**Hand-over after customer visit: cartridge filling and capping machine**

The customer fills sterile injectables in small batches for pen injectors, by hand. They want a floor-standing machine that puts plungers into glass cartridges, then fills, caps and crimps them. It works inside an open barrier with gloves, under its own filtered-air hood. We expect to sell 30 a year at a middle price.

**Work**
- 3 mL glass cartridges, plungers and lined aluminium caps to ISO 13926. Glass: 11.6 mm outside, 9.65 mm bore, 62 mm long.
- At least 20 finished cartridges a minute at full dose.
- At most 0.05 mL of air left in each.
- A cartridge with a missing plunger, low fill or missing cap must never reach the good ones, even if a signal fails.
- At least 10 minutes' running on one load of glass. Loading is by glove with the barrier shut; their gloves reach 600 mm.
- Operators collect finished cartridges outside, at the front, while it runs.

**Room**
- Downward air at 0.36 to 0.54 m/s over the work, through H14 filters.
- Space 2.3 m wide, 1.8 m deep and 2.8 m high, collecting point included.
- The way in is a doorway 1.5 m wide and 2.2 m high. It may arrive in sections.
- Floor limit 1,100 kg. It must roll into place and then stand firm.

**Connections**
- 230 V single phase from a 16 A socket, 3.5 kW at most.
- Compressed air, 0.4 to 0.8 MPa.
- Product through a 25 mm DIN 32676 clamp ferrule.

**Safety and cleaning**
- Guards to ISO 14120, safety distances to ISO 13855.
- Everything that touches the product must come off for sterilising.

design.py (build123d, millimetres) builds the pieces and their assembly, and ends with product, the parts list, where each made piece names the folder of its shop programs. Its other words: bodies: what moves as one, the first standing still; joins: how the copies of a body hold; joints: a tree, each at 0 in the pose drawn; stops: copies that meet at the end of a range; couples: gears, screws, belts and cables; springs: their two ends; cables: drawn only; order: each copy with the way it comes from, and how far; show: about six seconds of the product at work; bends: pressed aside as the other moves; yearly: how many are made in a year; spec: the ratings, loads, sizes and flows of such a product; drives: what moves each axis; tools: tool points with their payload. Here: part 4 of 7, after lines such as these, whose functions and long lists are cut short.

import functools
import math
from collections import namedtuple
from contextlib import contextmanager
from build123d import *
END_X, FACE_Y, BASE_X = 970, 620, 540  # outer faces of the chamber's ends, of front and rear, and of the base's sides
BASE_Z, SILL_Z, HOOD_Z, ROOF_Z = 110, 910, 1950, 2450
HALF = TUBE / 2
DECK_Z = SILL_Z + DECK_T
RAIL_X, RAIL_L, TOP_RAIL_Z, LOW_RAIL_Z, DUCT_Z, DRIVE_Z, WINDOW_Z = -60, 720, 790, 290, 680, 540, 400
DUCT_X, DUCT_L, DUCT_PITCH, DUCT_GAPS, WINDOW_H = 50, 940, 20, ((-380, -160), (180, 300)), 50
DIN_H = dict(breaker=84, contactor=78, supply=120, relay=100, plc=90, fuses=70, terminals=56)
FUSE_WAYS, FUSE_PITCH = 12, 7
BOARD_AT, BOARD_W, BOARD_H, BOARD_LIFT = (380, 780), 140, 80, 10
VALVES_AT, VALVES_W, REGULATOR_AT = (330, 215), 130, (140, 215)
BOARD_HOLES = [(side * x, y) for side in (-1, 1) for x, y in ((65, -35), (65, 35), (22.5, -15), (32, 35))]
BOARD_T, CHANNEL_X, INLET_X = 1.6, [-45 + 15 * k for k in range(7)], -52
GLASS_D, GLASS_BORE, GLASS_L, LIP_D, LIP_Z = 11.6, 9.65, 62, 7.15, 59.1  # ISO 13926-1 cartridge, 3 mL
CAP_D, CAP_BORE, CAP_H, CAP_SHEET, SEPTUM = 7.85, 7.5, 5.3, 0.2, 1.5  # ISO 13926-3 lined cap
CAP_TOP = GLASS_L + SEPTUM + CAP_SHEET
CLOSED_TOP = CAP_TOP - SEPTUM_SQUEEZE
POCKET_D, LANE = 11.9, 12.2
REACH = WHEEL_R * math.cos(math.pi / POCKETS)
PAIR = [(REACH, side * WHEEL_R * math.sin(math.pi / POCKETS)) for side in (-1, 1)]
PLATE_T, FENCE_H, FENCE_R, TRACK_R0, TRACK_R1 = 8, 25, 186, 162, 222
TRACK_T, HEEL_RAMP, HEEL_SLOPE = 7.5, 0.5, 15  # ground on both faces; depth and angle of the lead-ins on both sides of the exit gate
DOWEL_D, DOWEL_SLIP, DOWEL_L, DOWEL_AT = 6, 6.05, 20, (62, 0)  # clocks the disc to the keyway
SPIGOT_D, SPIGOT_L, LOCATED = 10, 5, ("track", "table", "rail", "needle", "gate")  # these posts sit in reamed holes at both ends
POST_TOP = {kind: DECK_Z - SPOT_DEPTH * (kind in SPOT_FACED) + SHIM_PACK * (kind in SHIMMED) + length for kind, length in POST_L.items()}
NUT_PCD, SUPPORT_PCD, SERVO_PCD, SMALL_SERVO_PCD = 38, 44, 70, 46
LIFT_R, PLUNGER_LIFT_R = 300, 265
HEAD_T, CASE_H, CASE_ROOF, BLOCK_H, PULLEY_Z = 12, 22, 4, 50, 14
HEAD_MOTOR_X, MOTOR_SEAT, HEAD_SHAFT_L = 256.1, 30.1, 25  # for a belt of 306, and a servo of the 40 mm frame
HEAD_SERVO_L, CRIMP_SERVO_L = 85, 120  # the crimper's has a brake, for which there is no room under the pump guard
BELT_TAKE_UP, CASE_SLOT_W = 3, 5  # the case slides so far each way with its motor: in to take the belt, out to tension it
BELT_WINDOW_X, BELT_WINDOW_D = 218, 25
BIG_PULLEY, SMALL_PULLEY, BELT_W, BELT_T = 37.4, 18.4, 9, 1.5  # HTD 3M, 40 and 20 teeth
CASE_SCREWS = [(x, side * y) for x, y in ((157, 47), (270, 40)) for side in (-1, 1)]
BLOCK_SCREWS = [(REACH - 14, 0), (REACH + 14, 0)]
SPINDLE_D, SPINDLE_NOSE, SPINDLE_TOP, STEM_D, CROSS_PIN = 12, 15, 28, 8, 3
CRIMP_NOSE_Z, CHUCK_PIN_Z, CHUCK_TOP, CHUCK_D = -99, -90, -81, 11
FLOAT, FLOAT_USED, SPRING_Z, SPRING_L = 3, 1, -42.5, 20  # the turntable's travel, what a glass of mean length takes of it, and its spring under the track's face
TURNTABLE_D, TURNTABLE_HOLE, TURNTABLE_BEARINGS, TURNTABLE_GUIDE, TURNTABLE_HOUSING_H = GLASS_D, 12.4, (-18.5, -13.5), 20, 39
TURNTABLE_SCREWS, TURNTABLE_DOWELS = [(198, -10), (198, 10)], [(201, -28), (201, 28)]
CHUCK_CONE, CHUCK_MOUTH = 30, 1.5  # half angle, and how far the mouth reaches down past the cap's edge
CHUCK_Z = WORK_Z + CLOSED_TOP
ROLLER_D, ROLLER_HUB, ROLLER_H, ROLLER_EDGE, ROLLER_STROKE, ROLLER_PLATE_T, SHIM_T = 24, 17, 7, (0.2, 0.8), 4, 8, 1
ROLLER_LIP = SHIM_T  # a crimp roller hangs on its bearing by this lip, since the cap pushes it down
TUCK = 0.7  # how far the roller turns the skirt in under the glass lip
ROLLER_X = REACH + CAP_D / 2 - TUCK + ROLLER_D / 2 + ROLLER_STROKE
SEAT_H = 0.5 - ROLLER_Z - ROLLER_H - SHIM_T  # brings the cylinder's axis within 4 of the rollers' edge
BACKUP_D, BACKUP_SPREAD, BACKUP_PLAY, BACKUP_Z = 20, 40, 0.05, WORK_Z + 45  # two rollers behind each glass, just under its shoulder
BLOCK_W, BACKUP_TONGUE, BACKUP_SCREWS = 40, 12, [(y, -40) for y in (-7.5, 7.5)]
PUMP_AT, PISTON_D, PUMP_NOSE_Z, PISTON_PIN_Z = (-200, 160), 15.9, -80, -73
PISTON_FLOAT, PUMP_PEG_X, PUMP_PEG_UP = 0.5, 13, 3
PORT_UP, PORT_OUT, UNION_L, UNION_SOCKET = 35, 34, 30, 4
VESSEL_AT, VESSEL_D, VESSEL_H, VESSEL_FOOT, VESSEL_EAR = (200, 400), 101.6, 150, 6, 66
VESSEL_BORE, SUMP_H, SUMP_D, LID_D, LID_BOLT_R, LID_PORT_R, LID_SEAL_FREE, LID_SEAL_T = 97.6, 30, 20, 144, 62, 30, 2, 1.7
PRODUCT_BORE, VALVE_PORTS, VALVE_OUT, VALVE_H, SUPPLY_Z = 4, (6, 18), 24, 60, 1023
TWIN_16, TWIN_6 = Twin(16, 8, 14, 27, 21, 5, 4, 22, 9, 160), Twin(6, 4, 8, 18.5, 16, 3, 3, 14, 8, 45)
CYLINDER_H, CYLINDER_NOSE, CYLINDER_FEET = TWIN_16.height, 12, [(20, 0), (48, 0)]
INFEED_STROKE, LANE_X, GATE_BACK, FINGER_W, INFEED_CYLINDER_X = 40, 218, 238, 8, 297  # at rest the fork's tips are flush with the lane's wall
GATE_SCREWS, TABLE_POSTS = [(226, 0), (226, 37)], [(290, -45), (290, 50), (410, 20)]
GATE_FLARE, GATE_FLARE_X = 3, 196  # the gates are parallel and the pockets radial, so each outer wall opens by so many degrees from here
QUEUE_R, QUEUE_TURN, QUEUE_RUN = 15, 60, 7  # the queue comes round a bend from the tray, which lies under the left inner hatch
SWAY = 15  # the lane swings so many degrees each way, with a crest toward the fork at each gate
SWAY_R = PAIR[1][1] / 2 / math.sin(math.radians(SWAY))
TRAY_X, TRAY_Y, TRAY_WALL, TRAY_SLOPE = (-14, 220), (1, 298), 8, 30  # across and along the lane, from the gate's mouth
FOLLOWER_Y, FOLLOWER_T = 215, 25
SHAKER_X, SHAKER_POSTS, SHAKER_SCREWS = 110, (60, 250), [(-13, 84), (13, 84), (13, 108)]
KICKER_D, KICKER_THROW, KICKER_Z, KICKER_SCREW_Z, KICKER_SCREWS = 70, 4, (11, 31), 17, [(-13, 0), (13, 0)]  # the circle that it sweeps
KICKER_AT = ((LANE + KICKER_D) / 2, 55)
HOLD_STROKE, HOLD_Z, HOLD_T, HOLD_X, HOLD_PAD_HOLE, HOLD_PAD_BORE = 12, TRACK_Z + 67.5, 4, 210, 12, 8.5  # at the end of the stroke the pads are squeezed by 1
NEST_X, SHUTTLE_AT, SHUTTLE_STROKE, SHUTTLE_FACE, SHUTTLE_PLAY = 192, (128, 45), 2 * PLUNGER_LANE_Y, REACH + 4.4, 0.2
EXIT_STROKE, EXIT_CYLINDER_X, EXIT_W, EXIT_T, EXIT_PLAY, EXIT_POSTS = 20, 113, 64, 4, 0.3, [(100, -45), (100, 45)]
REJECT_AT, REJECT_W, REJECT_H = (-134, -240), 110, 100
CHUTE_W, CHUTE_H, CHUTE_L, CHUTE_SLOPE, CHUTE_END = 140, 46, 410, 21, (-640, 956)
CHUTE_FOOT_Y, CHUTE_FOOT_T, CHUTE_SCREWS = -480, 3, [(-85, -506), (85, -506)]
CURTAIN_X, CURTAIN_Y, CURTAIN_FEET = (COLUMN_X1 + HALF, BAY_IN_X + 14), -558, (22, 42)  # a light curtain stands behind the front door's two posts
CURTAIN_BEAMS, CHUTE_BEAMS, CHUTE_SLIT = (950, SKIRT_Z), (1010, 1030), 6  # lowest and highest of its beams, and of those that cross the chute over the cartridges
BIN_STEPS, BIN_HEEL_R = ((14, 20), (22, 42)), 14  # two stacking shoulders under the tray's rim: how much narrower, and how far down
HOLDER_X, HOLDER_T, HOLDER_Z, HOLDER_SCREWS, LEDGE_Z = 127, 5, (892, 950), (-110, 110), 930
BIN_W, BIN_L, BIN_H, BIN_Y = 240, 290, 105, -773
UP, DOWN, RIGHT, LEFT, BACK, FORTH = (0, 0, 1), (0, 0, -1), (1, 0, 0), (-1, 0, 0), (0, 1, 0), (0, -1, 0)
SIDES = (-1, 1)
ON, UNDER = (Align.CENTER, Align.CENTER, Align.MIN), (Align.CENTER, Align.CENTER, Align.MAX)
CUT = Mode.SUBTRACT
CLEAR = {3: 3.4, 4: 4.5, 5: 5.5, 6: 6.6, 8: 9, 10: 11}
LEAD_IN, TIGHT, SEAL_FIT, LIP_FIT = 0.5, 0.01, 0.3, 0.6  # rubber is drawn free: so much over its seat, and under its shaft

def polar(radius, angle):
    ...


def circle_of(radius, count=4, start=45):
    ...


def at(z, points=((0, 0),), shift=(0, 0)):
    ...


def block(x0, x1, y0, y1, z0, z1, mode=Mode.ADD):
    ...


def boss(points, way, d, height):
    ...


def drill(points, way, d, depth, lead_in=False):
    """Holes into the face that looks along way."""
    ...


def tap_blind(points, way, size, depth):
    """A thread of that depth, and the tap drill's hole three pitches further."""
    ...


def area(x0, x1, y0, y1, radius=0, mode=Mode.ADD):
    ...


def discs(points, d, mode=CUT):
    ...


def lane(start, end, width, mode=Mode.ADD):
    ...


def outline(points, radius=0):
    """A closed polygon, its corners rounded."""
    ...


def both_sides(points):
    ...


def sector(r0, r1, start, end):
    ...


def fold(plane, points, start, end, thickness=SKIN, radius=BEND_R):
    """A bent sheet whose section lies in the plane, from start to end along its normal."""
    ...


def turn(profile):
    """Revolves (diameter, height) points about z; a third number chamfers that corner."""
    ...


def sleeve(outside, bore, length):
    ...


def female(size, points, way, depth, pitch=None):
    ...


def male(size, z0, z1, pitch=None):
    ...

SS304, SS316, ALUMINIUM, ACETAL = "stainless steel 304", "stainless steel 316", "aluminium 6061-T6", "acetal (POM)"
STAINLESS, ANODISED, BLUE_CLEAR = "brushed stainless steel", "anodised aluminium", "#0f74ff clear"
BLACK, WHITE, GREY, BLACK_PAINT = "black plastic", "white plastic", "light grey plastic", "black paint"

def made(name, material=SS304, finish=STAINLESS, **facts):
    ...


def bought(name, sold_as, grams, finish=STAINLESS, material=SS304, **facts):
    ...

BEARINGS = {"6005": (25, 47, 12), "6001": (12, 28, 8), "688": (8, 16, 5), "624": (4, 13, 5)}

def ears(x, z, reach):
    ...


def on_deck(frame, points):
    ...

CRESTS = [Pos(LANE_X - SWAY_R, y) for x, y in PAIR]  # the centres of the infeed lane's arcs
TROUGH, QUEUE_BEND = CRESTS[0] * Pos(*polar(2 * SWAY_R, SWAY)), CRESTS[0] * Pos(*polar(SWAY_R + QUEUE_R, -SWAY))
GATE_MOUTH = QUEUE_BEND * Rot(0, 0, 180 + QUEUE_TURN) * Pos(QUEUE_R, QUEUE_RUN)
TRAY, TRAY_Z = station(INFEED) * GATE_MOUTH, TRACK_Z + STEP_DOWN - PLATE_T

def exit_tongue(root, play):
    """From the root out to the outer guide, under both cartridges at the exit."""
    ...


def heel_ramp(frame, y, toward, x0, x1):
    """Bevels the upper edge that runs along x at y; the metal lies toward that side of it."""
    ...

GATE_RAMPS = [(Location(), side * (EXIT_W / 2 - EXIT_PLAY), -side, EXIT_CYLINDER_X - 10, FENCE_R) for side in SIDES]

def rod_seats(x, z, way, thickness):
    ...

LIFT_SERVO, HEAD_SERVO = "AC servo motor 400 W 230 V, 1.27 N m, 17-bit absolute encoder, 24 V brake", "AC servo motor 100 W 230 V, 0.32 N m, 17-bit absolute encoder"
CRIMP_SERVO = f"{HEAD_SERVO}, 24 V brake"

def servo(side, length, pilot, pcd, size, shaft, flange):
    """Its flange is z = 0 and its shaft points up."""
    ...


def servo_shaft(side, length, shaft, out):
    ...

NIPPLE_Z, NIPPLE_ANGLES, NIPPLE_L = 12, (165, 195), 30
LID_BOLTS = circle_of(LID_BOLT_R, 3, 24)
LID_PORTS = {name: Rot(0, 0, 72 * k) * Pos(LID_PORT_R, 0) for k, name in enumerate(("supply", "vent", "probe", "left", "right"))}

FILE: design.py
@made("Vessel nipple", SS316)
def make_vessel_nipple():
    return sleeve(6, PRODUCT_BORE, NIPPLE_L)


@made("Vessel lid", SS316)
def make_vessel_lid():
    with BuildPart() as part:
        with BuildSketch():
            Circle(LID_D / 2)
            discs(LID_BOLTS, CLEAR[6])
            for name, port in LID_PORTS.items():
                discs([port], 12 if name == "probe" else 6)  # M12 x 1
        extrude(amount=VESSEL_FOOT)
    return part.part


def product_valve(ports):
    """Stands by its clamp ferrule on a nipple that ends at z = 0; its hose tails point along x."""
    with BuildPart() as part:
        turn([(6, -UNION_SOCKET), (9, -UNION_SOCKET), (9, 0), (26, 0, 1), (26, 24), (24, 24), (24, VALVE_H, 2), (0, VALVE_H), (0, 20), (PRODUCT_BORE, 20), (PRODUCT_BORE, 0), (6, 0)])
        boss([(10, 0, z) for z in ports], RIGHT, 9, VALVE_OUT - 10)
        drill([(VALVE_OUT, 0, z) for z in ports], RIGHT, 6, 10)
        drill([(VALVE_OUT, 0, z) for z in ports], RIGHT, 3, VALVE_OUT)
    return part.part


@bought("Fill valve", "aseptic 3/2 diaphragm valve, 316L and PTFE, 24 V 8 W, 15 ms, with clamp ferrule", 160, material=SS316)
def make_fill_valve():  # switched on, it leads its pump to the needle; off, back into the vessel
    return product_valve(VALVE_PORTS)


@bought("Supply valve", "aseptic 2/2 diaphragm valve, normally shut, 316L and PTFE, 24 V 8 W, with clamp ferrule", 150, material=SS316)
def make_supply_valve():
    return product_valve(VALVE_PORTS[:1])


@bought("Vent filter", "sterile vent filter 0.2 um in a 316L housing, with clamp ferrule", 70, material=SS316)
def make_vent_filter():
    with BuildPart() as part:
        turn([(6, -UNION_SOCKET), (9, -UNION_SOCKET), (9, 4), (26, 4, 3), (26, 44, 3), (9, 44), (9, 50), (PRODUCT_BORE, 50), (PRODUCT_BORE, 0), (6, 0)])
    return part.part


@bought("Level probe", "hygienic level probe M12 x 1, 160 long, 24 V, low and high switch points", 110, material=SS316, threads=male(12, 0, -8, 1))
def make_level_probe():  # works the supply valve, and stops the filling when the vessel runs low
    with BuildPart() as part:
        turn([(0, -160), (6, -160, 1), (6, -8), (12, -8, LEAD_IN), (12, 0), (20, 0), (20, VALVE_H, 2), (0, VALVE_H)])
    return part.part


@bought("Supply port", "bulkhead clamp ferrule 25, DIN 32676, with crimped hose tail, 316L", 90, material=SS316, threads=male(22, 0, -18, 1.5))
def make_supply_port():
    with BuildPart() as part:
        turn([(6, -30), (9, -30), (9, -18), (22, -18, LEAD_IN), (22, 0), (32, 0), (32, 4), (12, 4), (12, 16), (25, 18), (25, 21), (PRODUCT_BORE, 21), (PRODUCT_BORE, -20), (6, -20)])
    return part.part


# ================================================================ spindle head and crimper; z = 0 is the head plate's underside
def case_outline():
    return outline(both_sides([(148, 54), (215, 54), (279, 47)]), 6)


def belt_outline(grow):
    """Round the two spindle pulleys and the motor pulley."""
    (x, y), big, small = PAIR[1], BIG_PULLEY / 2 + grow, SMALL_PULLEY / 2 + grow
    angle = math.degrees(math.atan2(-y, HEAD_MOTOR_X - x) + math.acos((big - small) / math.hypot(HEAD_MOTOR_X - x, y)))
    a, b, c, d = Vector(HEAD_MOTOR_X, 0) + Vector(*polar(small, angle)), Vector(x, y) + Vector(*polar(big, angle)), Vector(x, y) + Vector(*polar(big, 135)), Vector(x - big, y)
    flip = lambda p: Vector(p.X, -p.Y)
    edges = [Edge.make_three_point_arc(flip(a), (HEAD_MOTOR_X + small, 0), a), Edge.make_line(a, b), Edge.make_three_point_arc(b, c, d), Edge.make_line(d, flip(d)),
             Edge.make_three_point_arc(flip(d), flip(c), flip(b)), Edge.make_line(flip(b), flip(a))]
    return Face(Wire(edges))


ROLLER_CYLINDER_X = ROLLER_X + ROLLER_D / 2 + 2 + CYLINDER_NOSE
SEAT_SCREWS = [(ROLLER_CYLINDER_X + x, 0) for x in (11, 65)]
HEAD_MOTOR_BOLTS = [(HEAD_MOTOR_X + x, y) for x, y in circle_of(SMALL_SERVO_PCD / 2, 2)]


@made("Head plate", ALUMINIUM, ANODISED)
def make_head_plate():
    with BuildPart() as part:
        with BuildSketch():
            add(outline(both_sides([(148, 54), (270, 54), (284, 66), (LIFT_R + 18, 66)]), 8))
            discs(PAIR, 24)
            discs(CASE_SCREWS, 4)
            discs(BLOCK_SCREWS, 5)
            discs(SEAT_SCREWS, CLEAR[5])
        extrude(amount=HEAD_T)
        drill([(HEAD_MOTOR_X, 0, HEAD_T)], UP, 16, HEAD_SHAFT_L - CASE_H + 1.5)  # clears the end of the motor's shaft
        rod_seats(LIFT_R, 0, DOWN, HEAD_T)
    return part.part


@made("Belt case", ALUMINIUM, ANODISED)
def make_belt_case():
    with BuildPart() as part:
        extrude(case_outline(), amount=CASE_H)
        extrude(belt_outline(6.5), amount=CASE_H - CASE_ROOF, dir=UP, mode=CUT)
        drill([(HEAD_MOTOR_X, 0, CASE_H)], UP, MOTOR_SEAT, CASE_ROOF)
        drill([(BELT_WINDOW_X, 0, CASE_H)], UP, BELT_WINDOW_D, CASE_ROOF)  # through it the loop is held open for the motor, and its tension felt
        with BuildSketch():
            with Locations(*CASE_SCREWS):
                SlotOverall(4 + 2 * BELT_TAKE_UP, CASE_SLOT_W)
        extrude(amount=CASE_H, mode=CUT)
        tap_blind(at(CASE_H, HEAD_MOTOR_BOLTS), UP, 4, 9)
    return part.part


@bought("Belt plug", "blanking plug 25 mm, EPDM", 3, "black rubber", "rubber EPDM")
def make_belt_plug():
    with BuildPart() as part:
        turn([(0, -CASE_ROOF), (BELT_WINDOW_D + SEAL_FIT, -CASE_ROOF, LEAD_IN), (BELT_WINDOW_D + SEAL_FIT, 0), (29, 0), (29, 2, 1), (0, 2)])
    return part.part


@made("Spindle block", ALUMINIUM, ANODISED)
def make_spindle_block():
    with BuildPart() as part:
        with BuildSketch():
            area(REACH - BLOCK_W / 2, REACH + BLOCK_W / 2, -43, 43, 10)
            discs(PAIR, 24)
            discs(BLOCK_SCREWS, CLEAR[5])
        extrude(amount=-BLOCK_H)
        drill(at(0, PAIR), UP, BEARINGS["6001"][1] - TIGHT, BLOCK_H - 4, lead_in=True)
        tap_blind([(REACH - BLOCK_W / 2, y, z) for y, z in BACKUP_SCREWS], LEFT, 4, 9)
    return part.part


@made("Bearing spacer", ALUMINIUM, "aluminium")
def make_bearing_spacer():
    bore, outside, width = BEARINGS["6001"]
    length = BLOCK_H - 4 - 2 * width
    with BuildPart() as part:
        turn([(24, 0), (outside - 0.15, 0, 0.3), (outside - 0.15, length, 0.3), (24, length)])
    return part.part


def spindle(nose_z, socket_z, socket_d):
    turn([(socket_d, nose_z, LEAD_IN), (SPINDLE_NOSE, nose_z, LEAD_IN), (SPINDLE_NOSE, 4 - BLOCK_H), (SPINDLE_D + TIGHT, 4 - BLOCK_H), (SPINDLE_D + TIGHT, SPINDLE_TOP, LEAD_IN),
          (0, SPINDLE_TOP), (0, socket_z), (socket_d, socket_z)])


@made("Crimp spindle")
def make_crimp_spindle():
    with BuildPart() as part:
        spindle(CRIMP_NOSE_Z, CHUCK_TOP + 2, STEM_D)
        drill([(0, SPINDLE_NOSE / 2, CHUCK_PIN_Z)], BACK, CROSS_PIN + 0.1, SPINDLE_NOSE)  # the pin drives the chuck, whose shoulder takes the thrust
    return part.part


@made("Pump spindle")
def make_pump_spindle():
    with BuildPart() as part:
        spindle(PUMP_NOSE_Z, PISTON_PIN_Z + 10, STEM_D + 2 * PISTON_FLOAT)
        drill([(0, SPINDLE_NOSE / 2, PISTON_PIN_Z)], BACK, CROSS_PIN + 2 * TIGHT, SPINDLE_NOSE)
    return part.part


@made("Chuck", SS316)
def make_chuck():  # its cone finds a cap 0.85 off centre, and wedges on its edge with twice the turntable's force
    shoulder, flare, rim = CRIMP_NOSE_Z, 2 * math.tan(math.radians(CHUCK_CONE)), CHUCK_Z - CHUCK_MOUTH
    with BuildPart() as part:
        turn([(0, CHUCK_Z + 2), (6, CHUCK_Z + 2), (6, CHUCK_Z + (CAP_D - 6) / flare), (CAP_D + CHUCK_MOUTH * flare, rim), (CHUCK_D, rim, 0.2),
              (CHUCK_D, shoulder, 0.2), (STEM_D - 0.05, shoulder), (STEM_D - 0.05, CHUCK_TOP, LEAD_IN), (0, CHUCK_TOP)])
        drill([(0, STEM_D / 2, CHUCK_PIN_Z)], BACK, CROSS_PIN - 2 * TIGHT, STEM_D)
    return part.part


def pulley(d, teeth, bore, hub):
    with BuildPart() as part:
        with BuildSketch():
            Circle(d / 2)
            discs(circle_of(d / 2 - 0.3, teeth, 180 / teeth), 1.8)
        extrude(amount=12.5)
        boss(at(12.5), UP, d + 4.6, 1.5)
        if hub:
            boss(at(0), UP, d + 4.6, 1.5)
            boss(at(0), DOWN, 16, hub)
        drill(at(14), UP, bore, 14 + hub)
        drill([(d / 2, 0, 7)], RIGHT, 4, d / 2)
    return part.part


@bought("Spindle pulley", "timing pulley HTD 3M, 40 teeth, bore 12", 45, "aluminium", ALUMINIUM, threads=female(4, [(BIG_PULLEY / 2, 0, 7)], RIGHT, (BIG_PULLEY - SPINDLE_D) / 2))
def make_spindle_pulley():
    return pulley(BIG_PULLEY, 40, SPINDLE_D + 2 * TIGHT, PULLEY_Z)


@bought("Motor pulley", "timing pulley HTD 3M, 20 teeth, one flange, bore 8", 10, "aluminium", ALUMINIUM, threads=female(4, [(SMALL_PULLEY / 2, 0, 7)], RIGHT, (SMALL_PULLEY - 8) / 2))
def make_motor_pulley():  # its open end dips into the belt
    return pulley(SMALL_PULLEY, 20, 8.02, 0)


@bought("Belt", "timing belt HTD 306-3M-9", 8, "black rubber", "rubber CR")
def make_belt():
    with BuildPart() as part:
        extrude(belt_outline(BELT_T), amount=BELT_W, dir=UP)
        extrude(belt_outline(0), amount=BELT_W, dir=UP, mode=CUT)
    return part.part


@bought("Head servo", HEAD_SERVO, 380, BLACK_PAINT, ALUMINIUM)
def make_head_servo():
    return servo(40, HEAD_SERVO_L, 30, SMALL_SERVO_PCD, 4, 8, 5)


@bought("Head servo rotor", HEAD_SERVO, 100, "steel", "steel C45")
def make_head_servo_rotor():
    return servo_shaft(40, HEAD_SERVO_L, 8, HEAD_SHAFT_L)


@bought("Crimp servo", CRIMP_SERVO, 580, BLACK_PAINT, ALUMINIUM)
def make_crimp_servo():  # its brake stops the chucks when the light curtain is broken
    return servo(40, CRIMP_SERVO_L, 30, SMALL_SERVO_PCD, 4, 8, 5)


@bought("Crimp servo rotor", CRIMP_SERVO, 120, "steel", "steel C45")
def make_crimp_servo_rotor():
    return servo_shaft(40, CRIMP_SERVO_L, 8, HEAD_SHAFT_L)


def nose_holes(twin):
    """In the face of a cylinder's end plate, and in its top."""
    return [(-CYLINDER_NOSE, y, twin.height / 2) for y in (-6, 6)], [(-CYLINDER_NOSE / 2, side * twin.tap_y, twin.height + 0.5) for side in SIDES]


def nose_threads(twin):
    face, top = nose_holes(twin)
    return female(twin.tap, face, LEFT, 10) + female(twin.tap, top, UP, 10)


(CYLINDER_FACE_HOLES, CYLINDER_TOP_HOLES), CYLINDER_THREADS = nose_holes(TWIN_16), nose_threads(TWIN_16)
INFEED_SCREWS = nose_holes(TWIN_6)[1]
INFEED_CYLINDER = "twin-rod air cylinder 6 x 40 with two reed switches, 0.8 MPa"
ROLLER_CYLINDER = "twin-rod air cylinder 16 x 10, stroke adjuster set to 4, two reed switches, 0.8 MPa"
SHUTTLE_CYLINDER = "twin-rod air cylinder 16 x 50, stroke adjuster set to 47, two reed switches, 0.8 MPa"
HOLD_CYLINDER = "twin-rod air cylinder 16 x 20, stroke adjuster set to 12, two reed switches, 0.8 MPa"
EXIT_CYLINDER = "twin-rod air cylinder 6 x 20 with two reed switches, 0.8 MPa"


def cylinder_body(stroke, twin=TWIN_16):
    """Lies on z = 0; its rods run out toward -x."""
    with BuildPart() as part:
        block(1, 58 + stroke, -twin.half, twin.half, 0, twin.height)
        bores = [(side * twin.span, twin.height / 2) for side in SIDES]
        drill([(1, *p) for p in bores], LEFT, twin.rod + 0.05, 36)
        drill([(35, *p) for p in bores], LEFT, twin.bore, 8 + stroke)
        drill(at(0, CYLINDER_FEET), DOWN, CLEAR[twin.foot], twin.height)
        boss([(x, -twin.half, twin.height / 2) for x in (30, 50 + stroke)], FORTH, twin.port, 10)
    return part.part


def cylinder_rods(stroke, twin=TWIN_16):
    (face, top), bores = nose_holes(twin), [(side * twin.span, twin.height / 2) for side in SIDES]
    with BuildPart() as part:
        block(-CYLINDER_NOSE, 0, -twin.half, twin.half, 0.5, twin.height + 0.5)
        boss([(0, *p) for p in bores], RIGHT, twin.rod, 36 + stroke)
        boss([(35 + stroke, *p) for p in bores], RIGHT, twin.bore - 0.05, 8)
        drill(face, LEFT, twin.tap, 10)
        drill(top, UP, twin.tap, 10)
    return part.part


@bought("Roller cylinder", ROLLER_CYLINDER, 190, ANODISED, ALUMINIUM)
def make_roller_cylinder():
    return cylinder_body(ROLLER_STROKE)


@bought("Roller cylinder rods", ROLLER_CYLINDER, 80, "steel", threads=CYLINDER_THREADS)
def make_roller_cylinder_rods():
    return cylinder_rods(ROLLER_STROKE)


@bought("Shuttle cylinder", SHUTTLE_CYLINDER, 295, ANODISED, ALUMINIUM)
def make_shuttle_cylinder():
    return cylinder_body(SHUTTLE_STROKE)


@bought("Shuttle cylinder rods", SHUTTLE_CYLINDER, 120, "steel", threads=CYLINDER_THREADS)
def make_shuttle_cylinder_rods():
    return cylinder_rods(SHUTTLE_STROKE)


@bought("Hold down cylinder", HOLD_CYLINDER, 200, ANODISED, ALUMINIUM)
def make_hold_down_cylinder():
    return cylinder_body(HOLD_STROKE)


@bought("Hold down cylinder rods", HOLD_CYLINDER, 85, "steel", threads=CYLINDER_THREADS)
def make_hold_down_cylinder_rods():
    return cylinder_rods(HOLD_STROKE)


@made("Cylinder seat", ALUMINIUM, ANODISED)
def make_cylinder_seat():
    with BuildPart() as part:
        block(ROLLER_CYLINDER_X + 3, ROLLER_CYLINDER_X + 73, -10, 10, -SEAT_H, 0)
        tap_blind(at(0, SEAT_SCREWS), UP, 5, 15)
        tap_blind(at(-SEAT_H, CYLINDER_FEET, (ROLLER_CYLINDER_X, 0)), DOWN, 5, 15)
    return part.part


BACKUPS = [(x + dx, y + side * dy) for x, y in PAIR for dx, dy in [polar((GLASS_D + BACKUP_D) / 2 + BACKUP_PLAY, 180 - BACKUP_SPREAD)] for side in SIDES]


@made("Roller plate")
def make_roller_plate():  # lies on the cylinder's end plate, with the rollers under it
    with BuildPart() as part:
        with BuildSketch():
            area(ROLLER_X - 6, ROLLER_CYLINDER_X + 1, -31, 31, 3)
            discs([(ROLLER_X, y) for x, y in PAIR], 4)
            discs([(ROLLER_CYLINDER_X + x, y) for x, y, z in CYLINDER_TOP_HOLES], CLEAR[4])
        extrude(amount=ROLLER_PLATE_T)
    return part.part


@made("Backup bracket", ALUMINIUM, ANODISED)
def make_backup_bracket():
    face, bottom = REACH - BLOCK_W / 2, BACKUP_Z + ROLLER_H + SHIM_T
    with BuildPart() as part:
        block(face - BACKUP_TONGUE, REACH - SPINDLE_NOSE / 2 - 0.5, -39, 39, bottom, -4)
        block(face, REACH, -40, 40, -BLOCK_H - 8, 0, CUT)
        drill([(face, y, z) for y, z in BACKUP_SCREWS], RIGHT, CLEAR[4], BACKUP_TONGUE)
        tap_blind(at(bottom, BACKUPS), DOWN, 4, 12)
    return part.part


@made("Backup roller", ACETAL, WHITE)
def make_backup_roller():  # takes the crimp roller's thrust, so that the glass spins clear of its pocket
    seat = BEARINGS["624"][1] - 0.05
    with BuildPart() as part:
        turn([(10, 0), (BACKUP_D, 0, 1), (BACKUP_D, ROLLER_H, LEAD_IN), (seat, ROLLER_H, 0.3), (seat, 2), (10, 2)])
    return part.part


@made("Crimp roller", "stainless steel 420")
def make_crimp_roller():  # its blunt edge rolls the cap's skirt under the glass lip
    seat, shoulder = BEARINGS["624"][1] - TIGHT, ROLLER_H - ROLLER_LIP
    with BuildPart() as part:
        turn([(seat, 0, 0.3), (ROLLER_D, 0, ROLLER_EDGE[0]), (ROLLER_D, ROLLER_EDGE[1]), (ROLLER_HUB, 2), (ROLLER_HUB, ROLLER_H, 0.3), (10, ROLLER_H), (10, shoulder), (seat, shoulder)])
    return part.part


@bought("Shim", "shim ring 4 x 6 x 1", 0.12)
def make_shim():
    return sleeve(6, 4.1, SHIM_T)


@made("Turntable", SS316)
def make_turntable():  # lets the cartridge spin under the chuck; it is no wider than the glass, and so runs clear of the outer guide
    low, shoulder = TURNTABLE_BEARINGS[0] - 1, TURNTABLE_BEARINGS[1] + BEARINGS["688"][2]
    with BuildPart() as part:
        turn([(0, low), (8 + TIGHT / 2, low, LEAD_IN), (8 + TIGHT / 2, shoulder), (10, shoulder), (10, shoulder + 2), (TURNTABLE_D, shoulder + 2), (TURNTABLE_D, 0, 0.2), (0, 0)])
    return part.part


SPRING = dict(wire=1.5, outer=13, active_coils=6, free_length=29.5)  # 4.9 N/mm: 46 N as fitted, 50 to 52 on the cap, 61 at the end of the float


@made("Turntable spring")
def make_turntable_spring():
    return sleeve(SPRING["outer"], SPRING["outer"] - 2 * SPRING["wire"], SPRING_L)


@made("Turntable carrier")
def make_turntable_carrier():  # its spring holds it up against the track
    outside, seat, pocket = TURNTABLE_GUIDE - 0.06, BEARINGS["688"][1] - TIGHT, SPRING["outer"] + 1
    low, roof, shoulder = SPRING_Z + FLOAT, SPRING_Z + SPRING_L, TURNTABLE_BEARINGS[0]
    with BuildPart() as part:
        turn([(0, roof), (pocket, roof), (pocket, low), (outside, low, LEAD_IN), (outside, -TRACK_T, 0.3), (seat, -TRACK_T, 0.3), (seat, shoulder),
              (13, shoulder), (13, shoulder - 2), (0, shoulder - 2)])
    return part.part


@made("Turntable housing", ALUMINIUM, ANODISED)
def make_turntable_housing():
    with BuildPart() as part:
        with BuildSketch(Plane.XY.offset(-TRACK_T)):
            area(REACH - 14, REACH + 32, -38, 38, 6)
            discs(TURNTABLE_SCREWS + PAIR, CLEAR[5])  # and a drain under each spring
            discs(TURNTABLE_DOWELS, DOWEL_SLIP)
        extrude(amount=-TURNTABLE_HOUSING_H)
        drill(at(-TRACK_T, PAIR), UP, TURNTABLE_GUIDE, -TRACK_T - SPRING_Z, lead_in=True)
    return part.part


# ================================================================ infeed
@made("Infeed table")
def make_infeed_table():
    with BuildPart() as part:
        with BuildSketch():
            add(outline([(192, -50), (222, -60), (240, -34), (280, -57), (425, -57), (425, 62), (270, 62), (250, 46), (192, 46)], 6))
            discs(TABLE_POSTS, SPIGOT_D)
            discs(GATE_SCREWS, 5)
            discs([(INFEED_CYLINDER_X + x, y) for x, y in CYLINDER_FEET], TWIN_6.foot)
        extrude(amount=PLATE_T)
    return part.part


@made("Infeed gate", ACETAL, BLACK)
def make_infeed_gate():  # the queue crosses two gates, four cartridges apart; its own thrust holds it in the crests, away from them
    with BuildPart() as part:
        with BuildSketch():
            add(outline([(170, -50), *on_deck(GATE_MOUTH, [(12, 0), (-17, 0)]), (GATE_BACK, 44), (170, 44)]))
            Circle(FENCE_R, mode=CUT)
            discs(GATE_SCREWS, CLEAR[5])
        extrude(amount=PLATE_T + FENCE_H)
        with BuildSketch(Plane.XY.offset(PLATE_T)):
            for centre, radius, start, end in ((QUEUE_BEND, QUEUE_R, 180 - SWAY, 180 + QUEUE_TURN), (CRESTS[0], SWAY_R, -SWAY, SWAY),
                                               (TROUGH, SWAY_R, 180 - SWAY, 180 + SWAY), (CRESTS[1], SWAY_R, -SWAY, 0)):
                add(centre * sector(radius - LANE / 2, radius + LANE / 2, start, end))
            with Locations(GATE_MOUTH):
                Rectangle(LANE, 2 * QUEUE_RUN)
            add(GATE_MOUTH * outline([(-LANE / 2, -6), (LANE / 2, -6), (LANE / 2 + 2, 6), (-LANE / 2 - 2, 6)]))
            for side, (x, y) in zip(SIDES, PAIR):
                along, out = polar(INFEED_STROKE, side * GATE_FLARE)
                lane((160, y), (LANE_X, y), LANE)
                lane((GATE_FLARE_X - along, y + out), (GATE_FLARE_X, y), LANE)
                lane((LANE_X, y), (GATE_BACK + 10, y), FINGER_W + 0.6)
        extrude(amount=FENCE_H, mode=CUT)
    return part.part


@made("Infeed tray", ACETAL, BLACK)
def make_infeed_tray():
    (x0, x1), (y0, y1), (x, y) = TRAY_X, TRAY_Y, KICKER_AT
    near, far, wide, rise = -LANE / 2, LANE / 2, x1 - TRAY_WALL, math.tan(math.radians(TRAY_SLOPE))
    with BuildPart() as part:
        with BuildSketch():
            add(outline([(x0, y0), (-x0, y0), (62, 14), (102, 54), (x1, 54 + (x1 - 102) * rise), (x1, y1), (x0, y1)], 6))
            with Locations((SHAKER_X, 0)):
                discs(SHAKER_SCREWS, CLEAR[5])
            with Locations(KICKER_AT):
                Circle(8.1, mode=CUT)
                discs(KICKER_SCREWS, CLEAR[3])
        extrude(amount=PLATE_T + FENCE_H)
        with BuildSketch(Plane.XY.offset(PLATE_T)):
            add(outline([(near, y0 - 20), (far, y0 - 20), (far, y - 26), (far + 6, y - 14), (x, y + 20), (wide, y + 20 + (wide - x) * rise), (wide, y1 + 20), (near, y1 + 20)], 6))
            discs([KICKER_AT], KICKER_D + 2, Mode.ADD)
        extrude(amount=FENCE_H, mode=CUT)
    return part.part


@made("Tray follower", ACETAL, WHITE)
def make_tray_follower():  # rides on the shaking floor behind the pack, and keeps its last row upright
    with BuildPart() as part:
        Box(TRAY_X[1] - TRAY_WALL + LANE / 2 - 1.1, FOLLOWER_T, 40, align=ON)
        tap_blind(at(40), UP, 5, 11)
    return part.part


KICKER_MOTOR = "planetary gear motor 32 mm, 24 V 3 W, 30 rpm, 0.15 N m"


@bought("Kicker motor", KICKER_MOTOR, 170, threads=female(3, at(0, KICKER_SCREWS), UP, 6))
def make_kicker_motor():
    with BuildPart() as part:
        turn([(0, -70), (32, -70, 1), (32, 0), (16, 0), (16, 2), (6.05, 2), (6.05, -10), (12, -10), (12, -20), (0, -20)])
        drill(at(0, KICKER_SCREWS), UP, 3, 6)
    return part.part


@bought("Kicker motor shaft", KICKER_MOTOR, 15, "steel")
def make_kicker_motor_shaft():
    with BuildPart() as part:
        turn([(0, -19.95), (11.9, -19.95), (11.9, -10.05), (6, -10.05), (6, 24, LEAD_IN), (0, 24)])
        block(-3, 3, 2.5, 3, 6, 24, CUT)
    return part.part


@made("Kicker wheel", ACETAL, WHITE)
def make_kicker_wheel():  # one side of the throat; its rim runs against the flow, and off centre, so that no arch of cartridges can stand on it
    (low, high), radius = KICKER_Z, KICKER_D / 2 - KICKER_THROW
    with BuildPart() as part:
        boss([(0, -KICKER_THROW, low)], UP, 2 * radius, high - low)
        drill(at(high), UP, DOWEL_SLIP, high - low)
        drill([(0, radius - KICKER_THROW, KICKER_SCREW_Z)], BACK, 5, radius - KICKER_THROW)
    return part.part


@made("Infeed fork", ACETAL, WHITE)
def make_infeed_fork():
    tip, root = REACH + GLASS_D / 2 + INFEED_STROKE, INFEED_CYLINDER_X - 17
    with BuildPart() as part:
        with BuildSketch() as plan:
            y = PAIR[1][1]
            add(outline(both_sides([(root + 22, y + 8), (root, y + 8), (root, y + FINGER_W / 2), (tip, y + FINGER_W / 2), (tip, y - FINGER_W / 2), (root, y - FINGER_W / 2)]), 1))
            discs([(INFEED_CYLINDER_X + x, y) for x, y, z in INFEED_SCREWS], CLEAR[TWIN_6.tap])
        extrude(amount=PLATE_T)
    return part.part

@bought("Infeed cylinder", INFEED_CYLINDER, 120, ANODISED, ALUMINIUM)
def make_infeed_cylinder():  # of so small a bore that the fork cannot hurt a hand, whatever its regulator does
    return cylinder_body(INFEED_STROKE, TWIN_6)


@bought("Infeed cylinder rods", INFEED_CYLINDER, 35, "steel", threads=nose_threads(TWIN_6))
def make_infeed_cylinder_rods():
    return cylinder_rods(INFEED_STROKE, TWIN_6)


SHAKER_H = TRAY_Z - POST_TOP["feeder"]


@bought("Tray drive", "vibratory linear feeder drive, 230 V 25 VA", 3800, STAINLESS, "cast iron", threads=female(5, at(SHAKER_H, SHAKER_SCREWS), UP, 10))
def make_tray_drive():
    y0, y1 = SHAKER_POSTS
    with BuildPart() as part:
        block(-25, 25, y0 - 11, y1 + 11, 0, 8)
        block(-25, 25, y0 + 14, y1 - 14, 8, 70)
        block(-22, 22, y0 + 14, y1 - 14, SHAKER_H - 16, SHAKER_H)
        for y in (y0 + 20, y1 - 24):
            block(-18, 18, y, y + 4, 70, SHAKER_H - 16)
        drill([(0, y, 8) for y in SHAKER_POSTS], UP, CLEAR[6], 8)
        drill(at(SHAKER_H, SHAKER_SCREWS), UP, 5, 10)
    return part.part


# ================================================================ exit gate
# It is shut while the wheel steps, and opens under a pair that has passed every check. Any other pair rides on to the reject bin.
# Its cylinder gives 45 N at the highest supply pressure, under the 75 N that ISO 14120 allows a closing edge.
EXIT_SEAT, EXIT_SCREWS = Pos(EXIT_CYLINDER_X, 0) * Rot(0, 0, 180), nose_holes(TWIN_6)[1]


@made("Exit gate")
def make_exit_gate():
    with BuildPart() as part:
        with BuildSketch():
            add(Pos(-EXIT_STROKE, 0) * exit_tongue(EXIT_CYLINDER_X - 2 + EXIT_STROKE, EXIT_PLAY))
            discs(on_deck(EXIT_SEAT, [p[:2] for p in EXIT_SCREWS]), CLEAR[TWIN_6.tap])
        extrude(amount=-EXIT_T)
        for ramp in GATE_RAMPS:
            heel_ramp(*ramp)
    return part.part


@made("Gate table")
def make_gate_table():
    with BuildPart() as part:
        with BuildSketch():
            add(outline(both_sides([(55, 20), (88, 57), (EXIT_CYLINDER_X - 1, 57)]), 6))
            discs(EXIT_POSTS, SPIGOT_D)
            discs(on_deck(EXIT_SEAT, CYLINDER_FEET), TWIN_6.foot)
        extrude(amount=PLATE_T)
    return part.part


@bought("Exit cylinder", EXIT_CYLINDER, 90, ANODISED, ALUMINIUM)
def make_exit_cylinder():
    return cylinder_body(EXIT_STROKE, TWIN_6)


@bought("Exit cylinder rods", EXIT_CYLINDER, 30, "steel", threads=nose_threads(TWIN_6))
def make_exit_cylinder_rods():
    return cylinder_rods(EXIT_STROKE, TWIN_6)


@bought("Reject bin", "polypropylene bin 110 x 110 x 100", 80, WHITE, "PP")
def make_reject_bin():
    with BuildPart() as part:
        for inset, mode in ((0, Mode.ADD), (2, CUT)):
            with BuildSketch(Plane.XY.offset(REJECT_H)):
                RectangleRounded(REJECT_W - 2 * inset, REJECT_W - 2 * inset, 16 - inset)
            extrude(amount=inset - REJECT_H, taper=6, mode=mode)
    return part.part


# ================================================================ chute and tray
@made("Chute", SS304, BLACK_PAINT)
def make_chute():
    with BuildPart() as part:
        fold(Plane.XZ, [(-CHUTE_W / 2, CHUTE_H), (-CHUTE_W / 2, 0), (CHUTE_W / 2, 0), (CHUTE_W / 2, CHUTE_H)], -CHUTE_L, 0)
        fillet(part.edges().filter_by(Axis.X).group_by(Axis.Z)[-1], 12)
        with BuildSketch(Plane.YZ):  # slits for the light curtain
            lane(*on_deck(Rot(0, 0, -CHUTE_SLOPE), [(CURTAIN_Y - CHUTE_END[0], z - CHUTE_END[1]) for z in CHUTE_BEAMS]), CHUTE_SLIT)
        extrude(amount=CHUTE_W, both=True, mode=CUT)
    return part.part


# The outlet under the front door stays open. Two beams are blanked, for the chute's floor and the cartridges on it, so the curtain sees a hand of 34.
# The lifts stand 60 ms later (curtain 10, relay 20, brake 30): ISO 13855 asks 280, and the crimp rollers and chucks are 320 away.
# Wheel, exit gate and infeed fork are 260 away, and push with under 75 N.
CURTAIN = "safety light curtain type 4, 180 high, beams at 10 mm, fixed blanking, 10 ms, 24 V 3 W, on floor brackets"


def curtain_bar(look):
    """Its window faces along x, to the side that look gives."""
    low, high = (z - DECK_Z for z in CURTAIN_BEAMS)
    with BuildPart() as part:
        with BuildSketch():
            RectangleRounded(20, 20, 3)
        extrude(amount=high + 10)
        block(-10, 10, 0, CURTAIN_FEET[1] + 10, 0, 4)
        block(9 * look, 10 * look, -4, 4, low - 4, high + 4, CUT)
        drill([(0, y, 4) for y in CURTAIN_FEET], UP, CLEAR[6], 4)
    return part.part


@bought("Curtain sender", f"sender of a {CURTAIN}", 160, BLACK_PAINT, ALUMINIUM)
def make_curtain_sender():
    return curtain_bar(1)


@bought("Curtain receiver", f"receiver of a {CURTAIN}", 160, BLACK_PAINT, ALUMINIUM)
def make_curtain_receiver():
    return curtain_bar(-1)


@made("Chute foot", SS304, BLACK_PAINT)
def make_chute_foot():
    top = CHUTE_END[1] + (CHUTE_FOOT_Y - CHUTE_END[0]) * math.tan(math.radians(CHUTE_SLOPE))
    along, face = polar(60, CHUTE_SLOPE), DECK_Z + CHUTE_FOOT_T
    with BuildPart() as part:
        fold(Plane.YZ, [(CHUTE_FOOT_Y + along[0], top + along[1]), (CHUTE_FOOT_Y, top), (CHUTE_FOOT_Y, face), (CHUTE_FOOT_Y - 40, face)], -50, 50, CHUTE_FOOT_T, CHUTE_FOOT_T)
        block(-97, 97, CHUTE_FOOT_Y - 40, CHUTE_FOOT_Y - 12, DECK_Z, face)
        drill(at(DECK_Z, CHUTE_SCREWS), DOWN, CLEAR[6], CHUTE_FOOT_T)
    return part.part


@made("Tray holder", SS304, BLACK_PAINT)
def make_tray_holder():
    with BuildPart() as part:
        with BuildSketch():
            area(HOLDER_T - HOLDER_X, HOLDER_X - HOLDER_T, *HOLDER_Z)
            discs([(x, SILL_Z + HALF) for x in HOLDER_SCREWS], CLEAR[5])
        extrude(amount=HOLDER_T)
    return part.part


@made("Tray cheek", SS304, BLACK_PAINT)
def make_tray_cheek():
    low, high = HOLDER_Z
    side = [(-FACE_Y, low), (-775, low), (-872, 925), (-872, 936), (-888, 940), (-888, 946), (-655, 946), (-636, 966), (-630, 966), (-630, high), (-FACE_Y, high)]
    with BuildPart() as part:
        extrude(Plane.YZ * outline(side, 1), amount=HOLDER_T / 2, both=True)
    return part.part


@made("Tray ledge", SS304, BLACK_PAINT)
def make_tray_ledge():
    with BuildPart() as part:
        block(-4, 4, -110, 110, -5, 0)
    return part.part


def tub(inset):
    with BuildPart() as body:
        for narrower, depth in BIN_STEPS:
            with BuildSketch(Plane.XY.offset(5)):
                RectangleRounded(BIN_W - narrower - 2 * inset, BIN_L - narrower - 2 * inset, 20 - inset)
            extrude(amount=inset - depth - 5)
        with BuildSketch(Plane.XY.offset(inset - depth)):
            RectangleRounded(BIN_W - narrower - 8 - 2 * inset, BIN_L - narrower - 8 - 2 * inset, 24 - inset)
        extrude(amount=depth + 5 - BIN_H, taper=3)
        fillet(body.faces().sort_by(Axis.Z)[0].edges(), BIN_HEEL_R - inset)
    return body.part


@bought("Collecting tray", "polypropylene tray 290 x 240 x 105", 380, WHITE, "PP")
def make_collecting_tray():
    with BuildPart() as part:
        add(tub(0))
        with BuildSketch():
            RectangleRounded(BIN_W, BIN_L, 14)
        extrude(amount=5)
        add(tub(2.5), mode=CUT)
    return part.part


# ================================================================ what the machine works on
@bought("Cartridge", "glass cartridge ISO 13926, 3 mL", 4, "clear", "glass", prop=True)
def make_cartridge():
    with BuildPart() as part:
        turn([(GLASS_BORE, 0), (GLASS_D, 0), (GLASS_D, 53), (5.6, 56), (5.6, LIP_Z), (LIP_D, LIP_Z, 0.2), (LIP_D, GLASS_L, 0.4), (3.2, GLASS_L), (3.2, 55), (GLASS_BORE, 52)])
    return part.part


@bought("Plunger", "bromobutyl plunger ISO 13926", 1, "#a8281e rubber", "rubber", prop=True)
def make_plunger():
    with BuildPart() as part:
        ribs = [p for z in (0, 3, 6) for p in ((8.6, z), (GLASS_BORE, z + 0.5), (GLASS_BORE, z + 1.5), (8.6, z + 2))]
        turn([(0, 0), *ribs, (0, 8)])
    return part.part


def cap_crown(top):  # with the septum in it
    return [(CAP_D, top), (3, top), (3, top - CAP_SHEET), (0, top - CAP_SHEET), (0, GLASS_L), (CAP_BORE, GLASS_L)]


@bought("Crimp cap", "aluminium cap with septum ISO 13926-3", 0.2, "aluminium", "aluminium 1050-H14", prop=True)
def make_crimp_cap():
    with BuildPart() as part:
        turn([(CAP_BORE, CAP_TOP - CAP_H), (CAP_D, CAP_TOP - CAP_H), *cap_crown(CAP_TOP)])
    return part.part


@bought("Closed cap", "aluminium cap with septum ISO 13926-3, its skirt rolled in", 0.2, "aluminium", "aluminium 1050-H14", prop=True)
def make_closed_cap():
    hem = CAP_D - 2 * TUCK
    with BuildPart() as part:
        turn([(LIP_D, LIP_Z + 1), (LIP_D, LIP_Z, 0.2), (hem, LIP_Z), (hem, LIP_Z - CAP_SHEET), (CAP_D, LIP_Z), *cap_crown(CLOSED_TOP)])
    return part.part


# ================================================================ switchgear; the backplate's face is z = 0
@bought("Top hat rail", "top-hat rail EN 60715, 35 x 7.5", 235, "zinc steel", "galvanised steel DX51D")
def make_top_hat_rail():
    with BuildPart() as part:
        block(-RAIL_L / 2, RAIL_L / 2, -17.5, 17.5, 6.5, 7.5)
        block(-RAIL_L / 2, RAIL_L / 2, -13.5, 13.5, 0, 7.5)
        block(-RAIL_L / 2, RAIL_L / 2, -12.5, 12.5, 1, 7.5, CUT)
        drill([(side * (RAIL_L / 2 - 8), 0, 1) for side in SIDES], UP, CLEAR[4], 1)
    return part.part


def rail_device(width, height, depth, poles):
    with BuildPart() as part:
        block(-width / 2, width / 2, -height / 2, height / 2, 7.5, depth - 16)
        block(-width / 2, width / 2, -height / 4, height / 4, depth - 16, depth)
        for side in SIDES:  # the clip that snaps behind the rail's lips
            block(-width / 2, width / 2, side * 17.5, side * 19, 2, 7.5)
            block(-width / 2, width / 2, side * 17, side * 17.5, 4.5, 6.5)
        drill([(width * ((k + 0.5) / poles - 0.5), side * 0.38 * height, depth - 16) for k in range(poles) for side in SIDES], UP, 4, 5)
    return part.part


@bought("Breakers", "circuit breakers 230 V: C16 drives, C6 hood, C4 controls, with 30 mA RCD", 700, WHITE, "PA6")
def make_breakers():
    return rail_device(108, DIN_H["breaker"], 76, 6)


@bought("Branch fuses", "fuse terminal block 230 V, twelve ways, each with a T6.3 A fuse", 260, GREY, "PA6")
def make_branch_fuses():
    return rail_device(FUSE_WAYS * FUSE_PITCH, DIN_H["fuses"], 70, FUSE_WAYS)


@bought("Contactor", "contactor 18 A, 24 V coil, mirror contacts", 480, "dark grey plastic", "PA6")
def make_contactor():
    return rail_device(45, DIN_H["contactor"], 96, 4)


@bought("Power supply", "switching power supply 230 V to 24 V 10 A, fused", 1000, "aluminium", ALUMINIUM)
def make_power_supply():
    return rail_device(63, DIN_H["supply"], 120, 4)


@bought("Safety relay", "configurable safety relay 24 V, three two-channel inputs, three two-channel outputs, monitored manual reset, 20 ms", 250, "#e8c21a plastic", "PA6")
def make_safety_relay():
    return rail_device(45, DIN_H["relay"], 118, 6)


@bought("PLC", "motion PLC 24 V, 32 inputs, 32 outputs, EtherCAT", 900, GREY, "ABS")
def make_plc():
    return rail_device(180, DIN_H["plc"], 90, 16)


@bought("Terminals", "terminal strip 230 V 24 A, 36 ways with earth blocks", 400, GREY, "PA6")
def make_terminals():
    return rail_device(216, DIN_H["terminals"], 50, 18)


def plate_device(width, height, depth, reach=86):
    with BuildPart() as part:
        block(-width / 2, width / 2, -height / 2, height / 2, 0, depth)
        block(-10, 10, -reach - 7, reach + 7, 0, 3)
        drill(at(3, ears(0, 0, reach)), UP, CLEAR[4], 3)
        block(4 - width / 2, width / 2 - 4, height / 2 - 30, height / 2 - 8, depth - 1, depth, CUT)
        for y in (-0.3 * height, 0):  # keyed plugs
            block(-8, 8, y - 0.1 * height, y + 0.1 * height, depth, depth + 10)
    return part.part


@bought("Servo drive", "servo drive 230 V 400 W, 2.8 A, 9 A peak, with safe torque off", 900, "dark grey plastic", "ABS")
def make_servo_drive():
    return plate_device(42, 156, 150)


@bought("Inverter", "frequency inverter 230 V 0.4 kW with safe torque off", 900, "dark grey plastic", "ABS")
def make_inverter():
    return plate_device(72, 156, 136)


@bought("Feeder controller", "vibratory feeder controller 230 V 1.5 A", 500, GREY, "ABS")
def make_feeder_controller():
    return plate_device(60, 156, 90)


@bought("Valve bank", "valve bank 24 V, five 5/2 valves and a jet valve with 0.2 um filter, each with its regulator, 0.8 MPa", 1100, ANODISED, ALUMINIUM)
def make_valve_bank():
    return plate_device(VALVES_W, 70, 60, 45)


@bought("Air unit", "filter regulator with 24 V dump valve and pressure switch, 0.8 MPa", 800, GREY, ALUMINIUM)
def make_air_unit():
    return plate_device(110, 70, 70, 45)


@bought("Wiring duct", "slotted wiring duct 40 x 60", 450, GREY, "PVC")
def make_wiring_duct():
    with BuildPart() as part:
        block(-DUCT_L / 2, DUCT_L / 2, -20, 20, 0, 60)
        block(-DUCT_L / 2, DUCT_L / 2, -18, 18, 2, 60, CUT)
        with Locations((0, 0, 12)), GridLocations(DUCT_PITCH, 1, 46, 1):
            Box(10, 40, 48, align=ON, mode=CUT)
        for x0, x1 in DUCT_GAPS:  # fingers broken out for the thick leads
            block(x0 - DUCT_X, x1 - DUCT_X, -20, 20, 12, 60, CUT)
        drill([(side * (DUCT_L / 2 - 20), 0, 2) for side in SIDES], UP, CLEAR[4], 2)
    return part.part


@bought("Earth lug", "ring terminal M4 for 2.5 mm2, on the earth stud", 1, "tin", "copper")
def make_earth_lug():
    with BuildPart() as part:
        with BuildSketch():
            Circle(4.5)
            area(0, 16, -2.5, 2.5)
            Circle(2.15, mode=CUT)
        extrude(amount=1)
        block(8, 16, -2.5, 2.5, 0, 4)
    return part.part


@made("Output board", "FR4", "green plastic")
def make_output_board():  # switches the four lift brakes, the index motor's brake, and the roller and dump valves
    with BuildPart() as part:
        with BuildSketch():
            Rectangle(BOARD_W, BOARD_H)
            discs(BOARD_HOLES, 3.2)
        extrude(amount=BOARD_T)
    return part.part


@bought("Board spacer", "hexagon spacer M3 x 10, male and female", 2, "brass", "brass C360", threads=male(3, 0, -5) + female(3, at(BOARD_LIFT), UP, 7))
def make_board_spacer():
    with BuildPart() as part:
        with BuildSketch():
            RegularPolygon(2.75, 6, major_radius=False)
        extrude(amount=BOARD_LIFT)
        boss(at(0), DOWN, 3, 5)
        drill(at(BOARD_LIFT), UP, 3, 7)
    return part.part


# ================================================================ where each copy goes, in the order of assembly
PLACES, BODIES, JOINS, ORDER = {}, {"frame": []}, [], []
JOINTS, COUPLES, DRIVES, STOPS, SPRINGS, TOOLS = [], [], [], [], [], []
OPEN_GROUPS = [ORDER]
FLOOR = Location()
FLIP = Rot(180, 0, 0)
OVER_THE_TOP = [(0, 0, 420), (1300, 0, 0)]


def point(frame, p):
    return [round(v, 3) for v in (frame * Pos(*p)).position]


def heading(frame, way):
    return [round(v, 5) for v in (frame * Pos(*way)).position - frame.position]


def step(names, frame, way, travel, path):
    move = {"path": [heading(frame, leg) for leg in path]} if path else {"from": heading(frame, way), "travel": travel}
    OPEN_GROUPS[-1].append({"put": list(names), **move})


def copy(piece, frame, spots, body):
    names = []
    for spot in spots:
        PLACES.setdefault(piece, []).append(frame * (spot if isinstance(spot, Location) else Pos(*spot)))
        names.append(f"{piece}-{len(PLACES[piece])}")
    if body != "frame":
        BODIES.setdefault(body, []).extend(names)
    return names


def put(piece, frame=FLOOR, spots=(FLOOR,), way=UP, travel=60, body="frame", path=None):
    """Copies that go in at one step, from the side that way points to."""
    names = copy(piece, frame, spots, body)
    step(names, frame, way, travel, path)
    return names


def together(piece, frame=FLOOR, spots=(FLOOR,), body="frame"):
    """Further parts of the bought units that the last step put in."""
    names = copy(piece, frame, spots, body)
    OPEN_GROUPS[-1][-1]["put"] += names
    return names


@contextmanager
def aside(name, frame=FLOOR, way=UP, travel=60, path=None):
    """What is built on the bench and then goes in as one."""
    group = {"group": name, "steps": []}
    OPEN_GROUPS[-1].append(group)
    OPEN_GROUPS.append(group["steps"])
    yield
    OPEN_GROUPS.pop()
    step(["@" + name], frame, way, travel, path)
